**Background**

People who find their way on foot, such as soldiers, surveyors and expedition leaders, need bearings by day and a course to follow by night, often with one hand free and no power source. They need a prismatic marching compass: a pocket magnetic compass with a sighting lid and a prism, through which the scale is read while the eye stays on the target.

**Goals**

- Bearings taken in the hand are right within 2°, on a scale divided to 1°.
- The scale stays free when the compass is held up to 5° out of level.
- The reading can be made sharp for eyes of ±5 dioptres.
- A touch of no more than 3 N calms the swinging scale. A careless press of 50 N does no harm.
- A course can be set beforehand and holds against 0.2 N·m. It can be followed in the dark without a lamp or radioactive material.
- The lid stays at any angle and opens flat, to 180°, for use on a map.
- Knocks during carrying do not damage the bearing of the scale. With the lid shut, dial and eyepiece are shielded.

**Constraints**

- Volume: 1,500 a year.
- Size, shut and with its holding loop laid out: at most 100 × 70 × 25 mm.
- Mass: at most 180 g.
- The holding loop takes 100 N, pulled straight or sideways.
- Opened flat and held clear of the table, the compass takes 50 N pressed down on the lid's far end.
- Outdoor use from −20 to +40 °C, in dust and light rain. Immersion is not required.
- No part may disturb the magnetic reading.
- There is no tripod or other mount to fit.

## Design

## What the hand, the eye and the pocket ask

The 70 mm width has to hold the body and whatever projects from it. I choose a 54 mm flange and a 44.8 mm card. One degree at the middle of the outer ticks (radius 21.35) is then 0.37 mm, too fine to read quickly without magnification. Through a prism of 11 mm focal length it spans 0.37/11 rad, or 1.9°.

The heaviest loads are 100 N on the holding loop and 50 N on the end of the open lid. The most delicate piece is the point under the card, so no hard press may reach it.

## Choices weighed

| Question | Option | Result at the brief's limits |
|---|---|---|
| Calming the card | Liquid filling | The bore holds about 20 cm³: 16 g of spirit, which expands about 1.2 cm³ over 60 K. Every control needs a seal. Rejected |
| | Dry card with a finger brake | Chosen; the user must press |
| Protecting the point | Lifter worked by the lid | The lid lands outside the wall, so a linkage would have to run down and back in. Rejected |
| | Lifter worked by a thumb slide | Chosen; it can be forgotten |
| Holding the course | Constant bezel friction | 0.2 N·m is 8 N at the rim, felt at every setting. Rejected |
| | Free bezel with a clamp screw | Chosen |
| Focus | Fixed prism | ±5 dioptres needs ±0.6 mm (11² × 5/1000). Rejected |
| | Prism on a slide | Chosen, with 3 mm of travel |

## A card that floats but cannot escape

The card is 0.3 mm aluminium with a hardened steel magnet beneath it. A sapphire cup rests on a 60° steel point, above the card's centre of mass, so gravity levels it. The rim has 3.5 mm of room above and below, and the card stays free to about 8.7°.

The hub stands 0.5 mm below the glass and the cup is 0.8 mm deep, so the card cannot leave its point upside down. For carrying, a thumb stud moves a ramp through 20°. The ramp raises a bronze lifter, which holds the hub against the glass. In a side knock the hub's 1.8 mm throat meets the 1.2 mm needle after 0.3 mm, before the jewel reaches the point.

## A brake that spares the point

A plunger bends a 0.3 mm bronze leaf across the 0.5 mm gap to the card's edge. After 0.7 mm a ring on the plunger meets the outside of the wall, so a hard press goes into the case.

## Seeing scale and target together

The prism's mirror centre lies 22.9 mm from the axis. A prism set square there would look straight down, past the card's edge at 22.4 mm. Tipped 7°, it looks 14° inward and meets the card near radius 20, at the inner end of the outer ticks.

Ticks alone give no bearing, so figures 1.2 mm high stand just inside them every 10°, in tens of degrees: 12 is 120°. The prism has one mirror and looks at the near side of the card. These figures are therefore engraved in reverse, with their zero at south. An inner ring, numbered every 30° from north, is read from above at the lubber mark.

The sighting opening begins 0.6 mm above the eye hole, so one pupil takes in both. The lid's hairline is 0.2 mm wide, about 0.2° from the eye.

## Setting and following a course

The bezel turns on the case's neck, kept by two grub screws in a groove. The clamp screw presses an arched shoe on case and bezel together. With friction of 0.15 at shoe and neck, 0.2 N·m needs 27 N at the shoe's toe, or about 60 N from the M2.5 screw, within reach of finger and thumb.

At night the card's north mark stands dark in a luminous disc, under an index bar on the glass. Two luminous patches in the lid give the direction.

## Lid and holding ring

The lid turns on a coiled spring pin, whose friction holds its angle. It ends in a tongue that covers the folded prism to its nose; one 4.5 mm shorter would leave the eyepiece bare in part. The tongue's end is 78.5 mm from the hinge block's seat on the case. There 50 N pulls each hinge screw with 50 × 78.5/6.4/2 = 307 N, or about 240 MPa in M1.6. The screws are therefore stainless and stand high on the case. The tongue itself sees 50 × 25.1/(10.2 × 1.52²/6), or about 320 MPa, at its rivets. I make it of hard brass, which yields at about 430 MPa.

The loop is a thumb ring of 3.5 mm brass wire, which lies round the folded prism.

## Making 1,500 a year

At this number I avoid costly dies: bar is turned and milled, most sheet is cut by laser.

| Pieces | Material | Process and what it asks |
|---|---|---|
| Case, lid, bezel | Brass C360, blackened | Turn, mill, drill in a jig; round inside corners |
| Hinge pieces, prism bracket, slide, housing and cover | Brass C360, blackened | Mill, drill, ream; pin holes in line |
| Lock slide | Brass C360 | Mill, drill, tap |
| Pillar, stud, clamp and focus screws, collars, balance weight, plunger ring | Brass C360 | Turn; thread reliefs |
| Hub | Brass C260 | Turn; a lip ductile enough to burnish |
| Brake plunger | Phosphor bronze | Turn |
| Pivot | Stainless 420 | Turn, harden, grind, polish |
| Magnet | Tool steel O1 | Cut, drill, harden, coat, magnetise |
| Card | Aluminium 5052 | Engrave and cut out in one setting; lacquer |
| Lifter, brake leaf, lid catch | Phosphor bronze | Laser, bend; generous radii |
| Tongue, tab, window rim, shoe, marks | Brass C260, hard (H04) for the tongue | Laser; bend the tongue, mill the shoe's arch |
| Thumb ring, ring pin | Brass C260 wire | Bend, mill the ends, drill; peen the pin |
| Luminous disc, patches; base ring | PET film; rubber | Steel-rule die |

The glasses, prism, jewel, spring pins, small screws, nut, rivets and washers are bought. Fasteners are brass, bronze or non-magnetic stainless. Only magnet and pivot are magnetic.

## Order of assembly

1. Fit lubber mark and hinge block. Pin the ring to the prism bracket and screw that on over the lid catch.
2. Fit plunger, stop ring and brake leaf, then lock slide, washers and stud.
3. Press the pivot into its pillar, screw that in, and add the lifter.
4. Build and balance the card, and set it on its point.
5. Fit the glazed bezel, its grub screws, shoe and clamp screw.
6. Fit the finished lid and press in its pin.
7. Pin the housing to its slide, add the prism in its cover, and mount them with the focus screw.
8. Cement on the base ring and test on known bearings.

## Check against the brief

| Target | Verdict |
|---|---|
| 2° accuracy, 1° scale | Scale met with 360 ticks, numbered every 10°; accuracy to be tested |
| 5° out of level | Met, about 8.7° |
| ±5 dioptres | Travel met: 3 mm, sharp near the middle. Image quality to be tested, since light meets the tipped mirror at about 50° |
| Brake at 3 N | Met by estimate: 12.9 mm from its root the 8 × 0.3 mm leaf has a stiffness of 3 × 110,000 × 0.018/12.9³ = 2.8 N/mm, so it crosses the 0.5 mm gap at 1.4 N, and 1 to 2 N stops the card. Pressed on past that, the last few hundredths of a millimetre rise to an estimated 5 N |
| 50 N press | To be tested; the stop ring relies on its press fit |
| Course held at 0.2 N·m | To be tested |
| Night use | No lamp or radioactive material. The film must be charged by light; its duration is to be tested |
| Lid flat and at any angle | Flat met; it passes 180° and stops at 182.3°. Friction to be tested |
| Knocks | To be tested. The raised lifter is highly stressed, an estimated 440 of 550 MPa; if it takes a set, its neck must be longer. With the slide forgotten, the point is exposed. That stays open: the buyer must be asked whether a lock set by hand will do, or the lid has to work it |
| Shielded when shut | Met; the lid covers the dial, and its tongue the eyepiece. The tongue ends level with the prism's nose, 47.1 mm from the axis, which is inside the loop's length |
| 100 × 70 × 25 mm | Met, about 86 × 60 × 22 mm |
| 180 g | Estimated at 150 to 165 g; to be weighed |
| 100 N on the loop | To be tested. In a straight pull the ring's crown sees under 200 MPa |
| 50 N on the lid | To be tested; the tongue sees about 320 of 430 MPa at its rivets, and each hinge screw about 240 MPa. Prised from the tongue's inner edge, 3 mm away, each tongue rivet takes 50 × 28.1/3/2 = 234 N, or about 130 MPa. That is near the yield of soft brass, so harder or thicker rivets must be chosen first |
| −20 to +40 °C, dust, light rain | To be tested. The fits are close but not watertight |
| Magnetic disturbance | To be tested on known bearings |
| 1,500 a year | Met by the processes chosen: about 30 a week, turned, milled and laser-cut in batches |

The prism slide must also be lowered before the lid will shut.

design.py (build123d, millimetres) builds the pieces and their assembly, and ends with product, the parts list, where each made piece names the folder of its shop programs. Part 1 of 2:

FILE: design.py
"""Prismatic marching compass: dry card, brass case, sighting lid and folding prism."""
from math import asin, cos, degrees, radians, sin, sqrt, tan

from build123d import *


# Heights (_Z) count from the table, angles (_A) from +x round the pivot; the sight line is the y axis.
PLAY, FIT, PRESS = 0.1, 0.05, 0.03
EDGE = 0.3  # chamfers and broken edges
CORNER = 0.4  # inside corners
FILM, FOIL, SHEET = 0.2, 0.3, 0.76
GLASS_T, LINE_W = 1, 0.2
SCREW_D, SCREW_PITCH, SCREW_HOLE, HEAD_D, HEAD_H, SLOT_W, SLOT_DEPTH = 1.6, 0.35, 1.8, 3, 1, 0.4, 0.5  # DIN 84 M1.6
SHORT, CARD_SCREW_L, HINGE_SCREW_L, LONG = 2, 2.5, 4, 5  # screw lengths
STUD_THREAD, SHOULDER_D, GUIDE_W, RELIEF, DRIVER_W = 2, 2.6, 2.8, 1.1, 0.8  # both shouldered screws and their slots
WASHER_D, WASHER_T, WASHER_GAP = 6, 0.5, 0.45  # the gap squeezes even the lowest DIN 137 washer, 0.55 high
KNUCKLE_R, PIN_D, PIN_BORE, PIN_SPRING = 2, 2, 1.3, 0.03
PIN_RUNS = 2.02  # each spring pin stays in its outer knuckles and turns in this wider middle one
FLUTE_D, FLUTE_DEPTH = 0.8, 0.15  # fine knurls and engraved compass points as round flutes

# Case
FLANGE_R, CASE_R, NECK_R, BORE_R = 27, 25.8, 24.15, 23.2
BASE_Z, FLOOR_Z, FLANGE_Z, SEAT_Z, NECK_Z = 0.2, 2.8, 11, 12, 14.7  # base and floor
GROOVE_W, GROOVE_DEPTH = 1.1, 0.45  # for the bezel's grub screws
FLAT_Y, MOUNT_W, MOUNT_SCREWS = 25, 15, (-5, 5)  # seats of hinge block and prism bracket
HINGE_SCREW_Z, BRACKET_SCREW_Z = 7.4, 5.7  # the hinge's screws stand high, against the lid's leverage
PAD_R, PAD_BORE_R, PAD_T = 24, 18, 1  # base ring
SETTING_TICKS = [(72, 0.25), (4, 0.5)]  # count and depth; the heavy ones are the zeros of the bezel's four marks
POINTS, POINT_L = 32, 4

# Card and bearing
CARD_R, CARD_T, CARD_Z, NORTH_A = 22.4, 0.3, 11.1, 21  # its rim has 3.5 of room up and down
MARK_W, MARK_DEPTH = 0.12, 0.1
SCALES = [(360, 20.5, 22.2), (72, 20, 20.5), (72, 16.8, 18), (36, 18, 18.4)]  # ticks, from radius, to radius
SCALE_RINGS = [20.5, 18.4, 18, 16.8]
FIGURE_UNIT, FIGURE_PITCH = 0.27, 0.9  # a figure is 2 units wide and 4 high
FIGURES = ["0200 0244 0004 2204", "1104", "0200 0222 0244 0002 2224", "0200 0222 0244 2204", "0222 0024 2204",
           "0200 0222 0244 0024 2202", "0200 0222 0244 0004 2202", "0244 2204", "0200 0222 0244 0004 2204",
           "0200 0222 0244 0024 2204"]  # strokes of 0 to 9: from x, to x, from y, to y
NUMERALS = [(19.2, 1, 90, -1), (15.9, 3, -90, 1)]  # radius, step in tens of degrees, turn to the zero, -1 if reversed for the prism
LUMINOUS_R = 15
NORTH_MARK = [(3.4, -1.2), (10.3, -5.3), (14, 0), (10.3, 5.3), (3.4, 1.2)]
SOUTH_MARK = [(-3.4, 1), (-12.4, 1), (-12.4, -1), (-3.4, -1)]
HUB_FLANGE_D, HUB_FLANGE_T, HUB_D, HUB_H = 7.3, 0.5, 5, 2.8
SPIGOT_HOLE, SPIGOT_L, HUB_BORE, COLLAR_D, COLLAR_H = 4, 3, 3, 5.2, 2.8
THROAT_D, THROAT_L = 1.8, 0.8  # with the card lifted it meets the pivot's shank before the jewel can reach the point
JEWEL_D, JEWEL_H, JEWEL_LIP, JEWEL_EYE, JEWEL_MOUTH = 2.5, 1.2, 0.5, 1.9, 3.3
JEWEL_CUP, CUP_CONE, CUP_TIP = 0.8, 90, 0.15
MAGNET_L, MAGNET_W, MAGNET_EYE = 38, 4, 7.5
CARD_SCREW_X = 6
WEIGHT_X, WEIGHT_D, WEIGHT_H = -13.5, 4, 0.7  # offsets the card screw and the dip; filed until the card hangs level
DOWEL_HOLE = 2  # the weight's stem dowels the magnet to the card's north
PILLAR_AF, PILLAR_H, PILLAR_THREAD = 5, 3.1, 2
PIVOT_D, PIVOT_SEAT, PIVOT_LEAD, NEEDLE_D, PIVOT_CONE, PIVOT_TIP = 2.5, 2.4, 0.7, 1.2, 60, 0.06
LUBBER_W, LUBBER_TANG, LUBBER_R = 4.5, 2, 22.7

# Card lock
STUD_A, STUD_Z, LOCK_TRAVEL = -26, 5.1, 20
STUD_D, STUD_H, STUD_WAIST, STUD_GROOVE = 7, 3, 5.6, 0.8
SLIDE_R, SLIDE_FROM, SLIDE_ARC, SHUTTER_X = 19.2, -6, 51, 21.7
LAND_H, RAMP_FROM, RAMP_L, RAMP_H, RAMP_ROUND = 0.8, 1.7, 4.8, 4, 1.6
LIFTER_T, LIFTER_BEND, LIFTER_RISE, CRANK_A, BLADE_L, BLADE_A, TAIL_A = 0.38, 0.8, 4.5, 45, 12, 6, 13
LIFTER_HEEL, LIFTER_SCREW_X, LIFTER_BLADE, LIFTER_ROOT, LIFTER_TIP = -21.7, -19.5, -13, -11.5, 21.3
LIFTER_W, LIFTER_NECK, LIFTER_NECK_ROUND, LIFTER_FOOT, LIFTER_PITCH, LIFTER_HOLE, TAIL_W = 7, 2.6, 1, 8.4, 4, 2.8, 1.6

# Brake
PLUNGER_A, PLUNGER_Z, PLUNGER_D, PLUNGER_TIP_R = 129, 9, 1.5, 29.8
BRAKE_STROKE, SHANK_D, STOP_D, STOP_H, STOP_RING_BORE, STOP_RING_H, RECESS_D, RECESS_W = 0.7, 2.4, 3.3, 0.6, 2, 1.2, 12, 4
LEAF_ROOT_A, LEAF_Z, LEAF_FREE, LEAF_FIXED, LEAF_W, LEAF_BELOW = 161, 7.8, 37, 18, 8, 1.6
LEAF_RIVETS, LEAF_RIVET_D = (4, 13), 1  # angles from the leaf's root

# Bezel and clamp
BEZEL_BORE_R, BEZEL_LIP_R, BEZEL_H, BEZEL_ROUND = 24.2, 23.7, 4.3, 0.8
BEZEL_FLUTES, GRIP_FROM, GRIP_H = 180, 2.5, 0.9
QUARTER_MARKS, QUARTER_MARK_L = 4, 1.2  # read in place of the index where hinge, clamp or prism covers the setting scale
GRUB_L, GRUB_POINT_D, GRUB_POINT_L, GRUB_KEY = 2, 0.8, 0.4, 0.7  # ISO 4028 M1.6
GRUBS, GRUB_H = (135, 315), 1.6  # angles from the index
INDEX_A, INDEX_R, INDEX_L, INDEX_W = 24, 11, 9.5, 2.3
CLAMP_A, CLAMP_Z, CLAMP_THREAD, CLAMP_PITCH, CLAMP_L = 23, 8.8, 2.5, 0.45, 5
KNOB_D, KNOB_H, KNOB_FLUTES, CONE_DS, CONE_H = 7.5, 3.8, 32, (4.2, 5.8), 1.6
SHOE_W, SHOE_T, SHOE_BELOW, SHOE_ABOVE, SHOE_HEEL, SHOE_TOE, SHOE_ARCH = 5, 2.28, 4.5, 5.9, 1.5, 2.2, 0.3

# Lid
LID_OPEN, HINGE_Y, HINGE_L, HINGE_MIDDLE, HINGE_LEAF_H = 87, 28.2, 22, 8, 5.3
LID_FLAT = 182.3  # at this stop the tongue lies on the map, which then bears a hand's weight
LID_R, LID_BORE_R, LID_H, LID_T, LID_ROUND, BEAD_R, BEAD_H = 26.9, 26.05, 7.2, 1.7, 1.5, 27.2, 2
MOUTH_R, MOUTH_H = 26.2, 1.5
WINDOW_R, PANE_R, RIM_R, RIM_T, RIM_SCREW_X, RIM_EAR = 17.3, 18, 18.5, 0.38, 19.7, 3.6
NOTCH_D = 6.35
TAB_A, TAB_W, TAB_OUT = 235, 8, 2.8
PATCH_W, PATCH_L, PATCH_Y, PATCH_ROUND = 5, 6, 21.7, 0.5
TONGUE_W, TONGUE_T, TONGUE_BEND, TONGUE_ROOT, TONGUE_CROWN, TONGUE_NOTCH = 13.6, 1.52, 1.3, 19, 0.8, 1
TONGUE_LEGS = [(8, 0), (5.3, -10), (3, 22), (12.1, 0)]  # length, slope; the last ends level with the folded prism's nose
TONGUE_RIVET_R, TONGUE_RIVET_PITCH, TONGUE_RIVET_D = 22, 8, 1.5
CATCH_W, CATCH_T, CATCH_BEND, CATCH_ROOT_Z, CATCH_SLOT = 5, 0.46, 1, 3, 0.8
CATCH_LEGS = [(7.6, 0), (4, 45), (1.6, 0), (2.1, -40), (1.8, 40)]  # spring, under and past the flange, hook, lead-in

# Prism; the bracket's depths count from its seat, the other pieces' from their hinge
PRISM_Y, PRISM_Z, PRISM_FOLD, FOCUS = -31.8, 14.4, 180, 3
BRACKET_T, WEB_T, SCREW_SEAT = 6.4, 4.6, 3.1
POCKET_W, POCKET_T, POCKET_Z, POCKET_OPEN_Z, POCKET_ROUND = 6, 1, 2.4, 8, 1.2  # room for the lid catch
STEM_W, STEM_Z, FOCUS_SCREW_Z, FOCUS_HEAD_D, FOCUS_HEAD_H, HEEL = 8, 1, 6.3, 5.5, 1.2, 3
EYE_W, EYE_BACK, EYE_BOTTOM, LUG_W = 14, 4.8, 2.1, 6
EYE_D, EYE_H, CHANNEL_DEPTH, SLIT_W = 3.2, 7.3, 2.4, 0.5
HOOD_W, HOOD_L, NOSE_R, NOSE_LAND, SIGHT_W, SIGHT_DEPTH = 12.4, 10.5, 16, 0.2, 2.4, 2
SHELF_T, HOOD_T, READING_D, PRISM_W, PRISM_LEG, PRISM_TOP = 1, 0.8, 5, 6, 7.5, 2.2
PRISM_TIP = 7
LENS_R = 10  # on both faces, in crown glass: the scale is sharp with the slide half way up
HOOD_SCREW_PITCH, HOOD_SCREW_H = 9.2, 5.2

# Thumb ring
WIRE_D, RING_R, RING_NOTCH, RING_Y, RING_Z = 3.5, 15, 0.5, -28.1, 9.2
RING_COLLAR_D, RING_COLLAR_L = 4, 1.5
RING_PIN_D, RING_EYE_L, RING_HEAD_D, RING_HEAD_H = 2, 1.6, 2.8, 0.7

# Worked out
GLASS_Z = NECK_Z + 2 * PLAY
GROOVE_Z = SEAT_Z + GRUB_H + GRUB_POINT_D / 2 + FIT - GROOVE_W
WALL = CASE_R - BORE_R
HUB_Z = CARD_Z + CARD_T + FILM
LIFT = GLASS_Z - HUB_Z - HUB_H
CARD_HOLES = [(0, SPIGOT_HOLE), (WEIGHT_X, DOWEL_HOLE), (CARD_SCREW_X, SCREW_HOLE)]  # in card and magnet alike
JEWEL_SEAT = HUB_H - JEWEL_LIP - JEWEL_H
PIVOT_Z = FLOOR_Z + PILLAR_H - PIVOT_SEAT
PIVOT_L = HUB_Z + JEWEL_SEAT + JEWEL_CUP - PIVOT_Z
RECESS_R, PLUNGER_L, SHANK_L = BORE_R + STOP_H, PLUNGER_TIP_R - BORE_R, WALL + BRAKE_STROKE
LOCK_SLOT_A, LIFTER_A = STUD_A - LOCK_TRAVEL / 2, STUD_A - LOCK_TRAVEL
LOCK_SLOT_L = 2 * CASE_R * sin(radians(LOCK_TRAVEL / 2) + asin(SHOULDER_D / 2 / CASE_R))
STUD_SHOULDER = WASHER_GAP + WASHER_T + WALL
FOCUS_SHOULDER = WASHER_GAP + BRACKET_T - WEB_T
STUD_TAIL, FOCUS_TAIL, PILLAR_TAIL = BORE_R - SLIDE_R - 2 * PLAY, WEB_T - POCKET_T - PLAY, FLOOR_Z - BASE_Z
CEILING = LID_H - LID_T
KNUCKLE_ROOM = KNUCKLE_R + 2 * PLAY
LID_STOP_Y = -HINGE_LEAF_H * tan(radians(LID_FLAT - 180))
STEM_FRONT, STEM_BACK = -FLAT_Y - BRACKET_T - PRISM_Y, -FLAT_Y - WEB_T - PRISM_Y
EYE_FRONT = WASHER_GAP + FOCUS_HEAD_H - STEM_FRONT  # folded, it lies on the focus screw
SHELF_TOP, HOOD_A = EYE_BOTTOM + SHELF_T, 45 - PRISM_TIP
HOOD_H = NOSE_LAND + HOOD_L * tan(radians(HOOD_A))
EYE_TOP, MIRROR_H = SHELF_TOP + HOOD_H, HOOD_H - HOOD_T / cos(radians(HOOD_A))
MIRROR_Y = EYE_BACK + (SHELF_TOP + MIRROR_H - EYE_H) / tan(radians(HOOD_A))
READING_Y = MIRROR_Y + (EYE_H - SHELF_TOP) * tan(radians(2 * PRISM_TIP))
RING_END_X = MOUNT_W / 2 + PLAY + RING_COLLAR_L
RING_HEAD_X, RING_CENTRE = RING_END_X + RING_EYE_L, sqrt(RING_R ** 2 - RING_END_X ** 2)
RING_DROOP = degrees(asin((RING_Z - WIRE_D / 2) / (RING_CENTRE + RING_R)))
TAIL_DROP = LIFTER_RISE - BLADE_L * sin(radians(BLADE_A)) - LAND_H
LIFTER_LEGS = [(LIFTER_ROOT - LIFTER_HEEL, 0), (LIFTER_RISE / sin(radians(CRANK_A)), CRANK_A), (BLADE_L, -BLADE_A),
               (TAIL_DROP / sin(radians(TAIL_A)), -TAIL_A)]
LIFTER_LEGS += [(LIFTER_TIP - LIFTER_HEEL - sum(length * cos(radians(slope)) for length, slope in LIFTER_LEGS), 0)]

UP = (Align.CENTER, Align.CENTER, Align.MIN)
DOWN = (Align.CENTER, Align.CENTER, Align.MAX)


def radial(angle, r, z):
    """A plane on the case's wall: its z points outward, its y up."""
    return Plane(Rot(0, 0, angle) * Pos(r, 0, z) * Plane.YZ.location)


def span(x0, x1, y0, y1):
    """The corners of a rectangle."""
    return [(x0, y0), (x1, y0), (x1, y1), (x0, y1)]


def rim(part, z):
    """The largest circle of a piece at height z."""
    return part.edges().filter_by(GeomType.CIRCLE).filter_by_position(Axis.Z, z - 0.01, z + 0.01).sort_by(SortBy.RADIUS)[-1]


def strip_side(start, legs, thickness, bend):
    """The side view of a bent strip whose first leg lies on z = 0."""
    points = [Vector(start, thickness / 2)]
    for length, slope in legs:
        points.append(points[-1] + Vector(length, 0).rotate(Axis.Z, slope))
    with BuildSketch(Plane.XZ) as side:
        with BuildLine():
            FilletPolyline(points, radius=bend + thickness / 2)
        trace(line_width=thickness)
    return side.sketch


def milled_edge(radius, flutes):
    """The section of a fluted grip."""
    with BuildSketch() as section:
        Circle(radius)
        with PolarLocations(radius - FLUTE_DEPTH + FLUTE_D / 2, flutes):
            Circle(FLUTE_D / 2, mode=Mode.SUBTRACT)
    return section.sketch


def threaded_end(d, length):
    """A thread that points down from z = 0, with its relief and chamfer."""
    root = d * 3 / 8
    with BuildPart() as end:
        with BuildSketch(Plane.XZ):
            Polygon((0, 0), (0, -length), (root, -length), (d / 2, d / 2 - root - length), (d / 2, -RELIEF), (root, -RELIEF),
                    (root, 0), align=None)
        revolve()
    return end.part


def rounded_cone(angle, tip, height):
    """A cone that stands on z = 0, rounded at its tip."""
    with BuildPart() as cone:
        with BuildSketch(Plane.XZ):
            with BuildLine():
                arc = CenterArc((0, height - tip), tip, 90, angle / 2 - 90)
                Polyline(arc @ 1, ((arc @ 1).X + (arc @ 1).Y * tan(radians(angle / 2)), 0), (0, 0), arc @ 0)
            make_face()
        revolve()
    return cone.part


def setting_tick(depth):
    """A graver's vee across the flange."""
    half = depth * tan(radians(30))
    with BuildPart() as tick:
        with BuildSketch(Plane.YZ):
            Polygon((0, -depth), (half, 0), (-half, 0), align=None)
        extrude(amount=FLANGE_R - CASE_R + EDGE)
    return tick.part


def make_case():
    with BuildPart() as case:
        with BuildSketch(Plane.XZ) as section:
            Polygon((0, BASE_Z), (PAD_BORE_R - CORNER, BASE_Z), (PAD_BORE_R - CORNER, PAD_T), (CASE_R - EDGE, PAD_T),
                    (CASE_R, PAD_T + EDGE), (CASE_R, FLANGE_Z), (FLANGE_R, FLANGE_Z), (FLANGE_R, SEAT_Z), (NECK_R, SEAT_Z),
                    (NECK_R, NECK_Z - EDGE), (NECK_R - EDGE, NECK_Z), (BORE_R, NECK_Z), (BORE_R, FLOOR_Z), (0, FLOOR_Z), align=None)
            fillet(section.vertices().sort_by_distance((BORE_R, FLOOR_Z))[0], CORNER)
            chamfer(section.vertices().group_by(Axis.X)[-1], EDGE / 2)
            Polygon(span(NECK_R - GROOVE_DEPTH, CASE_R, GROOVE_Z, GROOVE_Z + GROOVE_W), align=None, mode=Mode.SUBTRACT)
        revolve()
        Hole(PILLAR_THREAD / 2)
        with PolarLocations(LIFTER_SCREW_X, 1, LIFTER_A), GridLocations(0, LIFTER_PITCH, 1, 2):
            Hole(SCREW_D / 2)
        # Seats for the hinge block and the prism bracket
        with Locations(radial(90, FLAT_Y, FLANGE_Z / 2), radial(-90, FLAT_Y, FLANGE_Z / 2)):
            Box(HINGE_L, FLANGE_Z, 3, align=UP, mode=Mode.SUBTRACT)
        with Locations(radial(90, FLAT_Y, HINGE_SCREW_Z), radial(-90, FLAT_Y, BRACKET_SCREW_Z)), Locations([(x, 0) for x in MOUNT_SCREWS]):
            Hole(SCREW_D / 2, 3)
        # The flange is cut away for the hinge and the clamp shoe
        with BuildSketch(Plane.XY.offset(FLANGE_Z)):
            with Locations((0, HINGE_Y)):
                Rectangle(HINGE_L, 2 * KNUCKLE_ROOM)
            with PolarLocations(FLANGE_R, 1, CLAMP_A):
                RectangleRounded(2 * (FLANGE_R - CASE_R - PLAY), SHOE_W + 2 * PLAY, CORNER)
        extrude(amount=SEAT_Z - FLANGE_Z, mode=Mode.SUBTRACT)
        with Locations((0, BORE_R, NECK_Z)):
            Box(LUBBER_TANG + 2 * PLAY, 4, FOIL, align=DOWN, mode=Mode.SUBTRACT)
        # Clamp, lock and brake
        with Locations(radial(CLAMP_A, CASE_R, CLAMP_Z)):
            Hole(CLAMP_THREAD / 2, 3)
        with BuildSketch(radial(LOCK_SLOT_A, CASE_R, STUD_Z)):
            SlotOverall(LOCK_SLOT_L, GUIDE_W)
        extrude(amount=4, both=True, mode=Mode.SUBTRACT)
        with BuildSketch(Plane.XY.offset(PLUNGER_Z)):
            with PolarLocations(RECESS_R - RECESS_D / 2, 1, PLUNGER_A):
                SlotCenterToCenter(RECESS_W, RECESS_D, rotation=90)
        extrude(amount=RECESS_W / 2, both=True, mode=Mode.SUBTRACT)
        with Locations(radial(PLUNGER_A, CASE_R, PLUNGER_Z)):
            Hole((SHANK_D + PLAY) / 2, 3)
        with Locations([radial(LEAF_ROOT_A + a, CASE_R, LEAF_Z) for a in LEAF_RIVETS]):
            Hole((LEAF_RIVET_D + PLAY) / 2, 3)
        # Setting scale and compass points
        for count, depth in SETTING_TICKS:
            with Locations((0, 0, SEAT_Z)), PolarLocations(CASE_R, count):
                add(setting_tick(depth), mode=Mode.SUBTRACT)
        with Locations((0, 0, PAD_T)), PolarLocations(CASE_R - FLUTE_DEPTH + FLUTE_D / 2, POINTS):
            Cylinder(FLUTE_D / 2, POINT_L, align=UP, mode=Mode.SUBTRACT)
    return case.part


def make_base_ring():
    with BuildPart() as ring:
        Cylinder(PAD_R, PAD_T, align=UP)
        Hole(PAD_BORE_R)
    return ring.part


def make_lubber_mark():
    base, tang, depth = LUBBER_W / 2, LUBBER_TANG / 2, BORE_R - LUBBER_R - PLAY
    with BuildPart() as mark:
        with BuildSketch():
            Polygon((0, CORNER), (EDGE, 0), (base, 0), (base, EDGE), (tang, depth), (tang, NECK_R - EDGE - LUBBER_R),
                    (0, NECK_R - EDGE - LUBBER_R), align=None)
            mirror(about=Plane.YZ)
        extrude(amount=FOIL, dir=(0, 0, 1))
    return mark.part


def make_pillar():
    with BuildPart() as pillar:
        with BuildSketch():
            RegularPolygon(PILLAR_AF / 2, 6, major_radius=False)
        extrude(amount=PILLAR_H)
        add(threaded_end(PILLAR_THREAD, PILLAR_TAIL))
        with Locations((0, 0, PILLAR_H)):
            Hole(PIVOT_D / 2, PIVOT_SEAT)
    return pillar.part


def make_pivot():  # a hollow punch on its shoulder presses it onto the floor of its hole
    shank, needle, root = (PIVOT_D + PRESS) / 2, NEEDLE_D / 2, 2 * PLAY
    with BuildPart() as pivot:
        with BuildSketch(Plane.XZ):
            Polygon((0, 0), (shank - EDGE, 0), (shank, PIVOT_LEAD), (shank, PIVOT_SEAT), (needle + root, PIVOT_SEAT),
                    (needle, PIVOT_SEAT + root), (needle, PIVOT_L), (0, PIVOT_L + needle), align=None)
        revolve()
        add(rounded_cone(PIVOT_CONE, PIVOT_TIP, PIVOT_L), mode=Mode.INTERSECT)
    return pivot.part


def numeral(number, way):
    """A number in the graver's single strokes; way -1 writes it in reverse."""
    figures = str(number)
    with BuildSketch() as plan:
        for place, figure in enumerate(figures):
            for stroke in FIGURES[int(figure)].split():
                x0, x1, y0, y1 = [int(step) * FIGURE_UNIT for step in stroke]
                x = (place - (len(figures) - 1) / 2) * FIGURE_PITCH + (x0 + x1) / 2 - FIGURE_UNIT
                with Locations((way * x, (y0 + y1) / 2 - 2 * FIGURE_UNIT)):
                    Rectangle(x1 - x0 + MARK_W, y1 - y0 + MARK_W)
    return plan.sketch

def make_card():
    numerals = [face for radius, step, zero, way in NUMERALS for tens in range(0, 36, step)
                for face in (Rot(0, 0, zero - 10 * tens) * Pos(0, radius) * numeral(tens, way)).faces()]
    with BuildPart() as card:
        Cylinder(CARD_R, CARD_T, align=UP)
        for x, d in CARD_HOLES:
            with Locations((x, 0)):
                Hole(d / 2)
        with BuildSketch(Plane.XY.offset(CARD_T)):  # the graver's vees are drawn square
            for radius in SCALE_RINGS:
                Circle(radius + MARK_W / 2)
                Circle(radius - MARK_W / 2, mode=Mode.SUBTRACT)
            for count, inner, outer in SCALES:
                with PolarLocations((inner + outer) / 2, count):
                    Rectangle(outer - inner + MARK_W / 2, MARK_W)
            add(numerals)
        extrude(amount=-MARK_DEPTH, mode=Mode.SUBTRACT)
    return card.part


def make_luminous_disc():  # north and south are cut out, so that they stand dark in its glow
    with BuildPart() as disc:
        Cylinder(LUMINOUS_R, FILM, align=UP)
        Hole(SPIGOT_HOLE / 2 + PLAY)
        with BuildSketch() as marks:
            Polygon(NORTH_MARK, align=None)
            Polygon(SOUTH_MARK, align=None)
            fillet(marks.vertices(), PATCH_ROUND)
        extrude(amount=FILM, mode=Mode.SUBTRACT)
    return disc.part

def make_hub(burnished=True):
    """The jewel goes in from above, and the lip is burnished over it."""
    with BuildPart() as hub:
        Cylinder(HUB_FLANGE_D / 2, HUB_FLANGE_T, align=UP)
        Cylinder(HUB_D / 2, HUB_H, align=UP)
        Cylinder((SPIGOT_HOLE - FIT) / 2, SPIGOT_L, align=DOWN)
        fillet(rim(hub, HUB_H), CORNER)
        chamfer(rim(hub, -SPIGOT_L), EDGE / 2)
        Hole(THROAT_D / 2)
        with Locations((0, 0, JEWEL_SEAT - THROAT_L)):
            Cylinder(HUB_BORE / 2, HUB_H + SPIGOT_L, align=DOWN, mode=Mode.SUBTRACT)
        with Locations((0, 0, JEWEL_SEAT)):
            Cylinder((JEWEL_D + FIT) / 2, JEWEL_H if burnished else HUB_H, align=UP, mode=Mode.SUBTRACT)
        if burnished:
            with Locations((0, 0, HUB_H)):
                CounterSinkHole(JEWEL_EYE / 2, JEWEL_MOUTH / 2, JEWEL_H, counter_sink_angle=120)
    return hub.part


def make_hub_collar():
    with BuildPart() as collar:
        Cylinder(COLLAR_D / 2, COLLAR_H, align=UP)
        Hole(SPIGOT_HOLE / 2)
    return collar.part


def make_jewel():
    with BuildPart() as jewel:
        Cylinder(JEWEL_D / 2, JEWEL_H, align=UP)
        add(rounded_cone(CUP_CONE, CUP_TIP, JEWEL_CUP), mode=Mode.SUBTRACT)
    return jewel.part


def make_magnet():
    with BuildPart() as magnet:
        with BuildSketch() as plan:
            SlotOverall(MAGNET_L, MAGNET_W)
            Circle(MAGNET_EYE / 2)
            fillet(plan.vertices().filter_by_position(Axis.X, -MAGNET_EYE, MAGNET_EYE), 1)
        extrude(amount=SHEET)
        for x, d in CARD_HOLES:
            with Locations((x, 0)):
                Hole(d / 2)
    return magnet.part


def make_balance_weight():
    with BuildPart() as weight:
        Cylinder(WEIGHT_D / 2, WEIGHT_H, align=DOWN)
        Cylinder((DOWEL_HOLE - FIT) / 2, SHEET + CARD_T - FIT, align=UP)
    return weight.part


def lifter_plan(eye=0, tip=LIFTER_TIP):
    """Foot, springy neck and blade; flat, its eye and tip lie further out."""
    with BuildSketch() as plan:
        Polygon((LIFTER_SCREW_X, 0), (tip, 0), (tip, TAIL_W / 2), (eye + LIFTER_HOLE, LIFTER_W / 2), (LIFTER_BLADE, LIFTER_W / 2),
                (LIFTER_BLADE, LIFTER_NECK / 2), (LIFTER_SCREW_X, LIFTER_NECK / 2), align=None)
        mirror(about=Plane.XZ)
        with Locations((LIFTER_SCREW_X, 0)):
            Rectangle(2 * (LIFTER_SCREW_X - LIFTER_HEEL), LIFTER_FOOT)
        fillet(plan.vertices().filter_by(lambda corner: corner.X > 0 or abs(corner.Y) > LIFTER_NECK), CORNER)
        # The neck bends upward, and sideways under the ramp's push
        fillet(plan.vertices().filter_by(lambda corner: corner.X < 0 and abs(corner.Y) < LIFTER_NECK), LIFTER_NECK_ROUND)
        with Locations((eye, 0)):
            Circle(LIFTER_HOLE / 2, mode=Mode.SUBTRACT)
        with Locations((LIFTER_SCREW_X, 0)), GridLocations(0, LIFTER_PITCH, 1, 2):
            Circle(SCREW_HOLE / 2, mode=Mode.SUBTRACT)
    return plan.sketch


def make_lifter():  # its blade slopes at rest, and is level when it holds the hub on the glass
    with BuildPart() as lifter:
        extrude(lifter_plan(), 2 * LIFTER_RISE)
        extrude(strip_side(LIFTER_HEEL, LIFTER_LEGS, LIFTER_T, LIFTER_BEND), LIFTER_FOOT, both=True, mode=Mode.INTERSECT)
    return lifter.part


def make_lock_slide():  # its x axis lies under the lifter's tail; the wall behind the ramp keeps the case's slot shut
    top = LAND_H + RAMP_H
    with BuildPart() as slide:
        with BuildSketch(Plane.XZ.rotated((0, 0, SLIDE_FROM))):
            Polygon(span(SLIDE_R, BORE_R, 0, top), align=None)
        revolve(revolution_arc=SLIDE_ARC)
        chamfer(slide.edges().group_by(Axis.Z)[0], CORNER)
        with BuildSketch(Plane.YZ) as ramp:
            Polygon((-RAMP_L, LAND_H), (RAMP_FROM, LAND_H), (RAMP_FROM + RAMP_L, top), (-RAMP_L, top), align=None)
            fillet(ramp.vertices().sort_by_distance((RAMP_FROM, LAND_H))[0], RAMP_ROUND)
        extrude(amount=SHUTTER_X, mode=Mode.SUBTRACT)
        with Locations(radial(LOCK_TRAVEL, BORE_R, STUD_Z - FLOOR_Z)):
            Hole(STUD_THREAD / 2)
    return slide.part


def make_lock_stud():
    with BuildPart() as stud:
        with BuildSketch(Plane.XZ) as section:
            Polygon(span(0, STUD_D / 2, 0, STUD_H), align=None)
            chamfer(section.vertices().group_by(Axis.X)[-1], EDGE)
            with Locations((STUD_D / 2, STUD_H / 2)):
                Rectangle(STUD_D - STUD_WAIST, STUD_GROOVE, mode=Mode.SUBTRACT)
        revolve()
        with Locations((0, 0, STUD_H)):
            Box(2 * STUD_D, DRIVER_W, SLOT_DEPTH, align=DOWN, mode=Mode.SUBTRACT)
        Cylinder(SHOULDER_D / 2, STUD_SHOULDER, align=DOWN)
        with Locations((0, 0, -STUD_SHOULDER)):
            add(threaded_end(STUD_THREAD, STUD_TAIL))
    return stud.part


def make_brake_leaf():
    with BuildPart() as leaf:
        with BuildSketch(Plane.XZ.rotated((0, 0, -LEAF_FREE))):
            Polygon(span(BORE_R - FOIL, BORE_R, -LEAF_BELOW, LEAF_W - LEAF_BELOW), align=None)
        revolve(revolution_arc=LEAF_FREE + LEAF_FIXED)
        with Locations([radial(a, BORE_R, 0) for a in LEAF_RIVETS]):
            Hole((LEAF_RIVET_D + PLAY) / 2)
    return leaf.part


def make_brake_plunger():  # its head, inside the wall, keeps it captive
    with BuildPart() as plunger:
        Cylinder(STOP_D / 2, STOP_H, align=UP)
        Cylinder(SHANK_D / 2, SHANK_L, align=UP)
        Cylinder((STOP_RING_BORE + PRESS) / 2, SHANK_L + STOP_RING_H + EDGE / 2, align=UP)
        chamfer(plunger.edges().sort_by(Axis.Z)[-1], EDGE / 2)
        Cylinder(PLUNGER_D / 2, PLUNGER_L, align=UP)
        fillet(rim(plunger, PLUNGER_L), CORNER)
    return plunger.part


def make_plunger_ring():  # pressed on outside the wall, it keeps the finger's force off the pivot
    with BuildPart() as ring:
        Cylinder(STOP_D / 2, STOP_RING_H, align=UP)
        Hole(STOP_RING_BORE / 2)
    return ring.part


def make_bezel():
    with BuildPart() as bezel:
        Cylinder(CASE_R - 2 * PLAY, BEZEL_H, align=UP)
        fillet(rim(bezel, BEZEL_H), BEZEL_ROUND)
        Cylinder(CASE_R, GRIP_FROM, align=UP)
        with Locations([radial(a, CASE_R, GRUB_H) for a in GRUBS]):
            Hole(SCREW_D / 2, 3)
        # The index, in line with the index bar, and the quarter marks run down to the setting scale
        for count, length in (1, GRIP_FROM), (QUARTER_MARKS, QUARTER_MARK_L):
            with PolarLocations(CASE_R - FLUTE_DEPTH + FLUTE_D / 2, count):
                Cylinder(FLUTE_D / 2, length, align=UP, mode=Mode.SUBTRACT)
        extrude(Plane.XY.offset(GRIP_FROM) * milled_edge(CASE_R, BEZEL_FLUTES), GRIP_H)
        Hole(BEZEL_LIP_R)
        Hole(BEZEL_BORE_R, GLASS_Z + GLASS_T - SEAT_Z)
    return bezel.part


def make_cover_glass():
    with BuildPart() as glass:
        Cylinder(BEZEL_BORE_R - PLAY, GLASS_T, align=UP)
        with BuildSketch():  # etched index line
            Polygon(span(INDEX_R + INDEX_L / 2, BORE_R, -LINE_W / 2, LINE_W / 2), align=None)
        extrude(amount=LINE_W / 2, mode=Mode.SUBTRACT)
    return glass.part


def make_index_bar():
    with BuildPart() as bar:
        Box(INDEX_L, INDEX_W, FOIL, align=UP)
    return bar.part


def make_clamp_shoe():  # an arch with its heel on the case and its toe on the bezel
    with BuildPart() as shoe:
        with BuildSketch():
            with Locations((0, (SHOE_ABOVE - SHOE_BELOW) / 2)):
                SlotOverall(SHOE_ABOVE + SHOE_BELOW, SHOE_W, rotation=90)
        extrude(amount=SHOE_T)
        with BuildSketch():
            Polygon(span(-SHOE_W, SHOE_W, SHOE_HEEL - SHOE_BELOW, SHOE_ABOVE - SHOE_TOE), align=None)
        extrude(amount=SHOE_ARCH, mode=Mode.SUBTRACT)
        Hole(CLAMP_THREAD / 2 + PLAY)
    return shoe.part


def make_clamp_screw():
    with BuildPart() as screw:
        with Locations((0, 0, CONE_H)):
            Cylinder(KNOB_D / 2, KNOB_H, align=UP)
        chamfer(screw.edges().filter_by(GeomType.CIRCLE), EDGE)
        extrude(milled_edge(KNOB_D / 2, KNOB_FLUTES), CONE_H + KNOB_H, mode=Mode.INTERSECT)
        Cone(CONE_DS[0] / 2, CONE_DS[1] / 2, CONE_H, align=UP)
        add(threaded_end(CLAMP_THREAD, CLAMP_L))
    return screw.part


def make_hinge_block():
    with BuildPart() as block:
        with BuildSketch(Plane.YZ):  # foot
            Polygon(span(FLAT_Y - HINGE_Y, 0, STEM_Z - SEAT_Z, -KNUCKLE_ROOM), align=None)
        extrude(amount=MOUNT_W / 2, both=True)
        with BuildSketch(Plane.YZ):  # the neck butts under the case's flange, which sets the block square
            Circle(KNUCKLE_R)
            Polygon(span(-KNUCKLE_R, 0, -KNUCKLE_ROOM, 0), align=None)
            Polygon(span(FLAT_Y - HINGE_Y, 0, -KNUCKLE_ROOM, FLANGE_Z - SEAT_Z), align=None)
            Circle(PIN_RUNS / 2, mode=Mode.SUBTRACT)
        extrude(amount=(HINGE_MIDDLE - PLAY) / 2, both=True)
        with Locations(radial(90, 0, HINGE_SCREW_Z - SEAT_Z)), Locations([(x, 0) for x in MOUNT_SCREWS]):
            CounterBoreHole(SCREW_HOLE / 2, HEAD_D / 2 + PLAY, HEAD_H + PLAY)
    return block.part


def make_lid_knuckle():
    with BuildPart() as knuckle:
        with BuildSketch(Plane.YZ):
            Circle(KNUCKLE_R)
            Polygon(span(-HINGE_LEAF_H, LID_STOP_Y, 0, HINGE_LEAF_H), align=None)
            Circle(PIN_D / 2, mode=Mode.SUBTRACT)
        extrude(amount=HINGE_L / 2, both=True)
        with Locations((0, -HINGE_Y)):
            Hole(LID_BORE_R, LID_H)
        with Locations((0, -HINGE_Y, KNUCKLE_ROOM)):
            Cylinder(LID_R + PLAY / 2, LID_H, align=UP, mode=Mode.SUBTRACT)
        Box(HINGE_MIDDLE, HINGE_L, 2 * KNUCKLE_ROOM, mode=Mode.SUBTRACT)
    return knuckle.part


def make_lid():
    with BuildPart() as lid:
        with BuildSketch(Plane.XZ) as section:
            Polygon((MOUTH_R, 0), (BEAD_R, 0), (BEAD_R, BEAD_H - EDGE), (LID_R, BEAD_H), (LID_R, LID_H), (WINDOW_R, LID_H),
                    (WINDOW_R, CEILING + GLASS_T), (PANE_R + PLAY, CEILING + GLASS_T), (PANE_R + PLAY, CEILING),
                    (LID_BORE_R, CEILING), (LID_BORE_R, MOUTH_H + EDGE), (MOUTH_R, MOUTH_H), align=None)
            for corner, radius in ((LID_R, LID_H), LID_ROUND), ((LID_BORE_R, CEILING), CORNER), ((BEAD_R, 0), CORNER):
                fillet(section.vertices().sort_by_distance(corner)[0], radius)
        revolve()
        # Notches for the hinge, the clamp shoe and the thumb tab
        with Locations((0, LID_R)):
            Box(HINGE_L + PLAY, HINGE_L, 2 * KNUCKLE_ROOM, mode=Mode.SUBTRACT)
        with Locations(radial(CLAMP_A, LID_R, 0)):
            Hole(NOTCH_D / 2, 3)
        with Locations(radial(TAB_A, LID_R, 0)):
            Box(TAB_W + 2 * PLAY, 2 * SHEET, 6, mode=Mode.SUBTRACT)
        with GridLocations(2 * RIM_SCREW_X, 0, 2, 1):
            Hole(SCREW_D / 2)
        with Locations((0, -TONGUE_RIVET_R)), GridLocations(TONGUE_RIVET_PITCH, 0, 2, 1):
            Hole((TONGUE_RIVET_D + PLAY) / 2)
    return lid.part


def make_thumb_tab():
    with BuildPart() as tab:
        with BuildSketch():
            with Locations((BEAD_R + TAB_OUT - TAB_W, 0)):
                SlotOverall(2 * TAB_W, TAB_W)
            Circle(MOUTH_R, mode=Mode.SUBTRACT)
        extrude(amount=SHEET)
    return tab.part


def tongue_plan(tip):
    half = TONGUE_W / 2
    with BuildSketch() as plan:
        with BuildLine():
            end = ThreePointArc((tip - TONGUE_CROWN, -half), (tip, 0), (tip - TONGUE_CROWN, half))
            Polyline(end @ 1, (TONGUE_ROOT, half), (TONGUE_ROOT, -half), end @ 0)
        make_face()
        fillet(plan.vertices(), 2 * EDGE)
        with Locations((tip, 0)):
            RegularPolygon(TONGUE_NOTCH, 3, rotation=180, mode=Mode.SUBTRACT)
        with Locations((TONGUE_RIVET_R, 0)), GridLocations(0, TONGUE_RIVET_PITCH, 1, 2):
            Circle(TONGUE_RIVET_D / 2 + PLAY, mode=Mode.SUBTRACT)
    return plan.sketch


def make_tongue():
    side = strip_side(TONGUE_ROOT, TONGUE_LEGS, TONGUE_T, TONGUE_BEND)
    with BuildPart() as tongue:
        extrude(tongue_plan(side.bounding_box().max.X), LID_H, both=True)
        extrude(side, TONGUE_W, both=True, mode=Mode.INTERSECT)
    return tongue.part


def make_window():
    with BuildPart() as window:
        Cylinder(PANE_R, GLASS_T, align=UP)
        Box(LINE_W, 2 * WINDOW_R, LINE_W, mode=Mode.SUBTRACT)  # etched hairline
    return window.part


def make_window_rim():
    with BuildPart() as ring:
        with BuildSketch() as plan:
            Circle(RIM_R)
            SlotCenterToCenter(2 * RIM_SCREW_X, RIM_EAR)
            fillet(plan.vertices().filter_by_position(Axis.X, -RIM_R, RIM_R), CORNER)
            with GridLocations(2 * RIM_SCREW_X, 0, 2, 1):
                Circle(SCREW_HOLE / 2, mode=Mode.SUBTRACT)
            Circle(WINDOW_R, mode=Mode.SUBTRACT)
        extrude(amount=RIM_T)
    return ring.part


def make_sight_patch():
    with BuildPart() as patch:
        with BuildSketch():
            RectangleRounded(PATCH_W, PATCH_L, PATCH_ROUND)
        extrude(amount=FOIL)
    return patch.part


def catch_plan(tip):
    """A plate for the bracket's screws, and the spring between its two legs; x is the height on the case."""
    with BuildSketch() as plan:
        Polygon(span(STEM_Z, FLANGE_Z - EDGE, -MOUNT_W / 2, MOUNT_W / 2), align=None)
        Polygon(span(CATCH_ROOT_Z, FLANGE_Z, -CATCH_W / 2 - CATCH_SLOT, CATCH_W / 2 + CATCH_SLOT), align=None, mode=Mode.SUBTRACT)
        Polygon(span(STEM_Z, tip, -CATCH_W / 2, CATCH_W / 2), align=None)
        fillet(plan.vertices(), EDGE)
        with Locations([(BRACKET_SCREW_Z, y) for y in MOUNT_SCREWS]):
            Circle(SCREW_HOLE / 2, mode=Mode.SUBTRACT)
    return plan.sketch


def make_lid_catch():  # behind the prism bracket; it snaps over the lid's bead
    with BuildPart() as catch:
        extrude(catch_plan(BRACKET_SCREW_Z), CATCH_T)
        extrude(strip_side(STEM_Z, CATCH_LEGS, CATCH_T, CATCH_BEND), CATCH_W / 2, both=True)
    return catch.part


def make_prism_bracket():
    with BuildPart() as bracket:
        with BuildSketch(Plane.YZ):
            Polygon(span(-BRACKET_T, -CATCH_T, STEM_Z, FLANGE_Z), align=None)
            with Locations((RING_Y + FLAT_Y, RING_Z)):
                Circle((RING_PIN_D + PLAY) / 2, mode=Mode.SUBTRACT)
        extrude(amount=MOUNT_W / 2, both=True)
        with Locations(radial(-90, WEB_T, FOCUS_SCREW_Z)):
            Box(STEM_W + FIT, 2 * FLANGE_Z, BRACKET_T, align=UP, mode=Mode.SUBTRACT)
            Hole(STUD_THREAD / 2)
        with Locations(radial(-90, BRACKET_T, BRACKET_SCREW_Z)), Locations([(x, 0) for x in MOUNT_SCREWS]):
            CounterBoreHole(SCREW_HOLE / 2, HEAD_D / 2 + PLAY, BRACKET_T - SCREW_SEAT)
        for z, depth in (POCKET_Z, POCKET_T), (POCKET_OPEN_Z, BRACKET_T):
            with BuildSketch(Plane.XZ), Locations((0, z)):
                RectangleRounded(POCKET_W, FLANGE_Z, POCKET_ROUND, align=(Align.CENTER, Align.MIN))
            extrude(amount=depth, mode=Mode.SUBTRACT)
    return bracket.part

def make_prism_slide():
    with BuildPart() as slide:
        with BuildSketch(Plane.YZ):  # the square shoulder stops the prism over the card
            Circle(KNUCKLE_R)
            Polygon(span(0, HEEL, FLANGE_Z - PRISM_Z, EYE_BOTTOM), align=None)
            Circle(PIN_D / 2, mode=Mode.SUBTRACT)
        extrude(amount=MOUNT_W / 2, both=True)
        Box(LUG_W, MOUNT_W, 2 * KNUCKLE_ROOM, mode=Mode.SUBTRACT)
        with BuildSketch(Plane.XZ.offset(-STEM_BACK)):
            Polygon(span(-STEM_W / 2, STEM_W / 2, STEM_Z - PRISM_Z, FLANGE_Z - PRISM_Z), align=None)
            with Locations((0, FOCUS_SCREW_Z - PRISM_Z - FOCUS / 2 + PLAY)):
                SlotCenterToCenter(FOCUS, GUIDE_W, rotation=90, mode=Mode.SUBTRACT)
        extrude(amount=STEM_BACK - STEM_FRONT)
    return slide.part


def make_focus_screw():
    with BuildPart() as screw:
        Cylinder(FOCUS_HEAD_D / 2, FOCUS_HEAD_H, align=UP)
        chamfer(rim(screw, FOCUS_HEAD_H), EDGE)
        with Locations((0, 0, FOCUS_HEAD_H)):
            Box(2 * FOCUS_HEAD_D, DRIVER_W, SLOT_DEPTH, align=DOWN, mode=Mode.SUBTRACT)
        Cylinder(SHOULDER_D / 2, FOCUS_SHOULDER, align=DOWN)
        with Locations((0, 0, -FOCUS_SHOULDER)):
            add(threaded_end(STUD_THREAD, FOCUS_TAIL))
    return screw.part


def hood_plan():
    with BuildSketch() as plan:
        Polygon(span(-HOOD_W / 2, HOOD_W / 2, EYE_BACK, EYE_BACK + 2 * HOOD_L), align=None)
        with Locations((0, EYE_BACK + HOOD_L - NOSE_R)):
            Circle(NOSE_R, mode=Mode.INTERSECT)
    return plan.sketch

def make_prism_housing():
    with BuildPart() as housing:
        with BuildSketch(Plane.YZ):
            Polygon(span(EYE_FRONT, EYE_BACK, EYE_BOTTOM, EYE_TOP), align=None)
        extrude(amount=EYE_W / 2, both=True)
        with BuildSketch(Plane.XY.offset(EYE_BOTTOM)):
            add(hood_plan())
            with Locations((0, READING_Y)):
                Circle(READING_D / 2, mode=Mode.SUBTRACT)
        extrude(amount=SHELF_T)
        with BuildSketch(Plane.YZ):
            Circle(KNUCKLE_R)
            Polygon(span(0, KNUCKLE_R, 0, KNUCKLE_R), align=None)
            Polygon(span(EYE_FRONT, HEEL, 0, EYE_BOTTOM), align=None)
            Circle(PIN_RUNS / 2, mode=Mode.SUBTRACT)
        extrude(amount=(LUG_W - PLAY) / 2, both=True)
        # Eye hole, channel and sighting slit
        with BuildSketch(Plane.XY.offset(EYE_H)):
            SlotOverall(2 * (EYE_FRONT + CHANNEL_DEPTH), EYE_D, rotation=90)
            Rectangle(SLIT_W, 2 * EYE_BACK)
        extrude(amount=EYE_TOP, mode=Mode.SUBTRACT)
        with Locations(radial(-90, 0, EYE_H)):
            Hole(EYE_D / 2)
        with Locations(radial(-90, -EYE_FRONT, HOOD_SCREW_H)), GridLocations(HOOD_SCREW_PITCH, 0, 2, 1):
            CounterBoreHole(SCREW_HOLE / 2, HEAD_D / 2 + PLAY, HEAD_H)
    return housing.part


def hood_side(height):
    """The corners of a wedge that leans on the eye plate."""
    return [(EYE_BACK, 0), (EYE_BACK + height / tan(radians(HOOD_A)), 0), (EYE_BACK, height)]


def make_prism_cover():
    with BuildPart() as cover:
        extrude(hood_plan(), HOOD_H - NOSE_LAND)
        with BuildSketch(Plane.YZ):
            Polygon(hood_side(HOOD_H), align=None)
        extrude(amount=HOOD_W, both=True, mode=Mode.INTERSECT)
        with BuildSketch(Plane.YZ):
            Polygon(hood_side(MIRROR_H), align=None)
        extrude(amount=PRISM_W / 2, both=True, mode=Mode.SUBTRACT)
        with Locations((0, EYE_BACK, HOOD_H)):  # open to just above the eye hole, so that one pupil takes in hairline and scale
            Box(SIGHT_W, HOOD_L, 2 * SIGHT_DEPTH, mode=Mode.SUBTRACT)
        with Locations(radial(90, EYE_BACK, HOOD_SCREW_H - SHELF_TOP)), GridLocations(HOOD_SCREW_PITCH, 0, 2, 1):
            Hole(SCREW_D / 2, LONG)
    return cover.part


def make_prism():  # its origin is the middle of its mirror
    half = PRISM_LEG / 2
    with BuildPart() as prism:
        with BuildSketch(Plane.YZ):
            Polygon((-PRISM_LEG, -PRISM_LEG), (PRISM_LEG, -PRISM_LEG), (-PRISM_TOP, PRISM_TOP), (-PRISM_LEG, PRISM_TOP), align=None)
        extrude(amount=(PRISM_W - PLAY) / 2, both=True)
        for centre in (0, LENS_R - half, 0), (0, 0, LENS_R - half):
            with Locations(centre):
                Sphere(LENS_R, rotation=(0, -90, 0), mode=Mode.INTERSECT)
    return prism.part


def make_thumb_ring():
    with BuildPart() as ring:
        with Locations((0, -RING_CENTRE)):
            Torus(RING_R, WIRE_D / 2, rotation=(0, 0, 90))
        Box(2 * RING_END_X, RING_R, 2 * WIRE_D, mode=Mode.SUBTRACT)
        with Locations(radial(0, RING_HEAD_X, 0), radial(180, RING_HEAD_X, 0)):
            Cylinder(RING_HEAD_D / 2 + PLAY, WIRE_D, align=UP, mode=Mode.SUBTRACT)
            Hole((RING_PIN_D + FIT) / 2, WIRE_D)
        with BuildSketch(), Locations((0, -RING_CENTRE - RING_R - WIRE_D / 2)):  # sighting notch
            RegularPolygon(RING_NOTCH, 3, rotation=90)
        extrude(amount=WIRE_D, both=True, mode=Mode.SUBTRACT)
    return ring.part


def make_ring_collar():
    with BuildPart() as collar:
        Cylinder(RING_COLLAR_D / 2, RING_COLLAR_L, align=DOWN)
        Hole((RING_PIN_D + PLAY) / 2)
    return collar.part


def make_ring_pin():  # wire, through ring, collars and bracket, and peened over at both ends
    return make_rivet(RING_PIN_D, 2 * RING_HEAD_X, RING_HEAD_D, RING_HEAD_H)


def make_screw(length):
    with BuildPart() as screw:
        Cylinder(HEAD_D / 2, HEAD_H, align=UP)
        Cylinder(SCREW_D / 2, length, align=DOWN)
        fillet(rim(screw, HEAD_H), EDGE)
        with Locations((0, 0, HEAD_H)):
            Box(2 * HEAD_D, SLOT_W, SLOT_DEPTH, align=DOWN, mode=Mode.SUBTRACT)
    return screw.part


def make_grub_screw():
    with BuildPart() as screw:
        Cylinder(SCREW_D / 2, GRUB_L - GRUB_POINT_L, align=DOWN)
        Cylinder(GRUB_POINT_D / 2, GRUB_L, align=DOWN)
        with BuildSketch():
            RegularPolygon(GRUB_KEY / 2, 6, major_radius=False)
        extrude(amount=-GRUB_KEY, mode=Mode.SUBTRACT)
    return screw.part


def make_nut():  # ISO 4032 M1.6
    with BuildPart() as nut:
        with BuildSketch():
            RegularPolygon(SCREW_D, 6, major_radius=False)
        extrude(amount=1.3)
        Hole(SCREW_D / 2)
    return nut.part


def make_washer():  # ISO 7089 M2.5, and DIN 137 M2.5, which is drawn flat and into the head that it presses on
    with BuildPart() as washer:
        Cylinder(WASHER_D / 2, WASHER_T, align=UP)
        Hole((SHOULDER_D + PLAY) / 2)
    return washer.part


def make_pin(length):  # ISO 8750: two coils of strip that spring against the holes, drawn as one wall
    with BuildPart() as pin:
        Cylinder((PIN_D + PIN_SPRING) / 2, length, align=UP)
        chamfer(pin.edges().filter_by(GeomType.CIRCLE), PIN_D / 10)
        Hole(PIN_BORE / 2)
    return pin.part


def make_rivet(d, grip, head_d=None, head_h=None):
    with BuildPart() as rivet:
        with BuildSketch(Plane.XZ):
            with BuildLine():
                head = TangentArc((0, head_h or 0.6 * d), ((head_d or 1.75 * d) / 2, 0), tangent=(1, 0))
                Polyline(head @ 1, (d / 2, 0), (d / 2, -grip / 2), (0, -grip / 2), head @ 0)
            make_face()
        revolve()
        mirror(about=Plane.XY.offset(-grip / 2))
    return rivet.part


if __name__ == "__main__":
    on_lid = Pos(0, HINGE_Y, SEAT_Z) * Rot(-LID_OPEN, 0, 0) * Pos(0, -HINGE_Y, 0)
    in_lid = on_lid * Pos(0, 0, CEILING) * Rot(0, 180, 0)
    on_card = Pos(0, 0, CARD_Z) * Rot(0, 0, NORTH_A)
    on_glass = Pos(0, 0, GLASS_Z) * Rot(0, 0, INDEX_A)
    on_floor = Pos(0, 0, FLOOR_Z) * Rot(0, 0, LIFTER_A)
    on_prism = Pos(0, PRISM_Y, PRISM_Z)
    short_screw, long_screw, washer = make_screw(SHORT), make_screw(LONG), make_washer()
    sides = (-1, 1)

    def wall(angle, r, z):
        return radial(angle, r, z).location

    assembly = Compound(children=[
        Location() * make_case(),  # Case-1
        Location() * make_base_ring(),  # Base ring-1
        Pos(0, LUBBER_R, NECK_Z - FOIL) * make_lubber_mark(),  # Lubber mark-1
        Pos(0, 0, FLOOR_Z) * make_pillar(),  # Pillar-1
        Pos(0, 0, PIVOT_Z) * make_pivot(),  # Pivot-1
        on_card * make_card(),  # Card-1
        on_card * Pos(0, 0, CARD_T) * make_luminous_disc(),  # Luminous disc-1
        Pos(0, 0, HUB_Z) * make_hub(),  # Hub-1
        Pos(0, 0, HUB_Z + JEWEL_SEAT) * make_jewel(),  # Jewel-1
        Pos(0, 0, CARD_Z - SHEET - COLLAR_H) * make_hub_collar(),  # Hub collar-1
        on_card * Pos(0, 0, -SHEET) * make_magnet(),  # Magnet-1
        on_card * Pos(WEIGHT_X, 0, -SHEET) * make_balance_weight(),  # Balance weight-1
        on_card * Pos(CARD_SCREW_X, 0, CARD_T) * make_screw(CARD_SCREW_L),  # Card screw-1
        on_card * Pos(CARD_SCREW_X, 0, -SHEET) * Rot(180, 0, 0) * make_nut(),  # Card nut-1
        on_floor * make_lifter(),  # Lifter-1
        *[on_floor * Pos(LIFTER_SCREW_X, s * LIFTER_PITCH / 2, LIFTER_T) * short_screw for s in sides],  # Short screw
        on_floor * make_lock_slide(),  # Lock slide-1
        wall(STUD_A, CASE_R, STUD_Z) * washer,  # Plain washer-1
        wall(STUD_A, CASE_R + WASHER_T, STUD_Z) * washer,  # Wave washer-1
        wall(STUD_A, BORE_R + STUD_SHOULDER, STUD_Z) * make_lock_stud(),  # Lock stud-1
        Pos(0, 0, LEAF_Z) * Rot(0, 0, LEAF_ROOT_A) * make_brake_leaf(),  # Brake leaf-1
        *[wall(LEAF_ROOT_A + a, CASE_R, LEAF_Z) * make_rivet(LEAF_RIVET_D, WALL + FOIL) for a in LEAF_RIVETS],  # Leaf rivet
        wall(PLUNGER_A, BORE_R, PLUNGER_Z) * make_brake_plunger(),  # Brake plunger-1
        wall(PLUNGER_A, BORE_R + SHANK_L, PLUNGER_Z) * make_plunger_ring(),  # Plunger ring-1
        Pos(0, 0, SEAT_Z) * Rot(0, 0, INDEX_A) * make_bezel(),  # Bezel-1
        on_glass * make_cover_glass(),  # Cover glass-1
        on_glass * Pos(INDEX_R, 0, -FOIL) * make_index_bar(),  # Index bar-1
        *[wall(INDEX_A + a, CASE_R, SEAT_Z + GRUB_H) * make_grub_screw() for a in GRUBS],  # Grub screw
        wall(CLAMP_A, CASE_R, CLAMP_Z) * make_clamp_shoe(),  # Clamp shoe-1
        wall(CLAMP_A, CASE_R + SHOE_T, CLAMP_Z) * make_clamp_screw(),  # Clamp screw-1
        Pos(0, HINGE_Y, SEAT_Z) * make_hinge_block(),  # Hinge block-1
        *[Pos(x, 0) * wall(90, HINGE_Y - HEAD_H - PLAY, HINGE_SCREW_Z) * make_screw(HINGE_SCREW_L) for x in MOUNT_SCREWS],  # Hinge screw
        Pos(0, HINGE_Y) * wall(0, -HINGE_L / 2, SEAT_Z) * make_pin(HINGE_L),  # Hinge pin-1
        on_lid * Pos(0, HINGE_Y) * make_lid_knuckle(),  # Lid knuckle-1
        on_lid * make_lid(),  # Lid-1
        on_lid * Rot(0, 0, TAB_A) * make_thumb_tab(),  # Thumb tab-1
        on_lid * Pos(0, 0, LID_H) * Rot(0, 0, -90) * make_tongue(),  # Tongue-1
        *[in_lid * Pos(s * TONGUE_RIVET_PITCH / 2, -TONGUE_RIVET_R) * make_rivet(TONGUE_RIVET_D, LID_T + TONGUE_T) for s in sides],  # Tongue rivet
        on_lid * Pos(0, 0, CEILING) * make_window(),  # Window-1
        in_lid * make_window_rim(),  # Window rim-1
        *[in_lid * Pos(s * RIM_SCREW_X, 0, RIM_T) * short_screw for s in sides],  # Short screw
        *[in_lid * Pos(0, s * PATCH_Y) * make_sight_patch() for s in sides],  # Sight patch
        wall(-90, FLAT_Y, 0) * Rot(0, 0, 90) * make_lid_catch(),  # Lid catch-1
        Pos(0, -FLAT_Y) * make_prism_bracket(),  # Prism bracket-1
        *[Pos(x, 0) * wall(-90, FLAT_Y + SCREW_SEAT, BRACKET_SCREW_Z) * long_screw for x in MOUNT_SCREWS],  # Long screw
        on_prism * make_prism_slide(),  # Prism slide-1
        wall(-90, FLAT_Y + BRACKET_T, FOCUS_SCREW_Z) * washer,  # Wave washer-2
        wall(-90, FLAT_Y + BRACKET_T + WASHER_GAP, FOCUS_SCREW_Z) * make_focus_screw(),  # Focus screw-1
        on_prism * wall(0, -EYE_W / 2, 0) * make_pin(EYE_W),  # Prism pin-1
        on_prism * make_prism_housing(),  # Prism housing-1
        on_prism * Pos(0, MIRROR_Y, EYE_H) * Rot(PRISM_TIP, 0, 0) * make_prism(),  # Prism-1
        on_prism * Pos(0, 0, SHELF_TOP) * make_prism_cover(),  # Prism cover-1
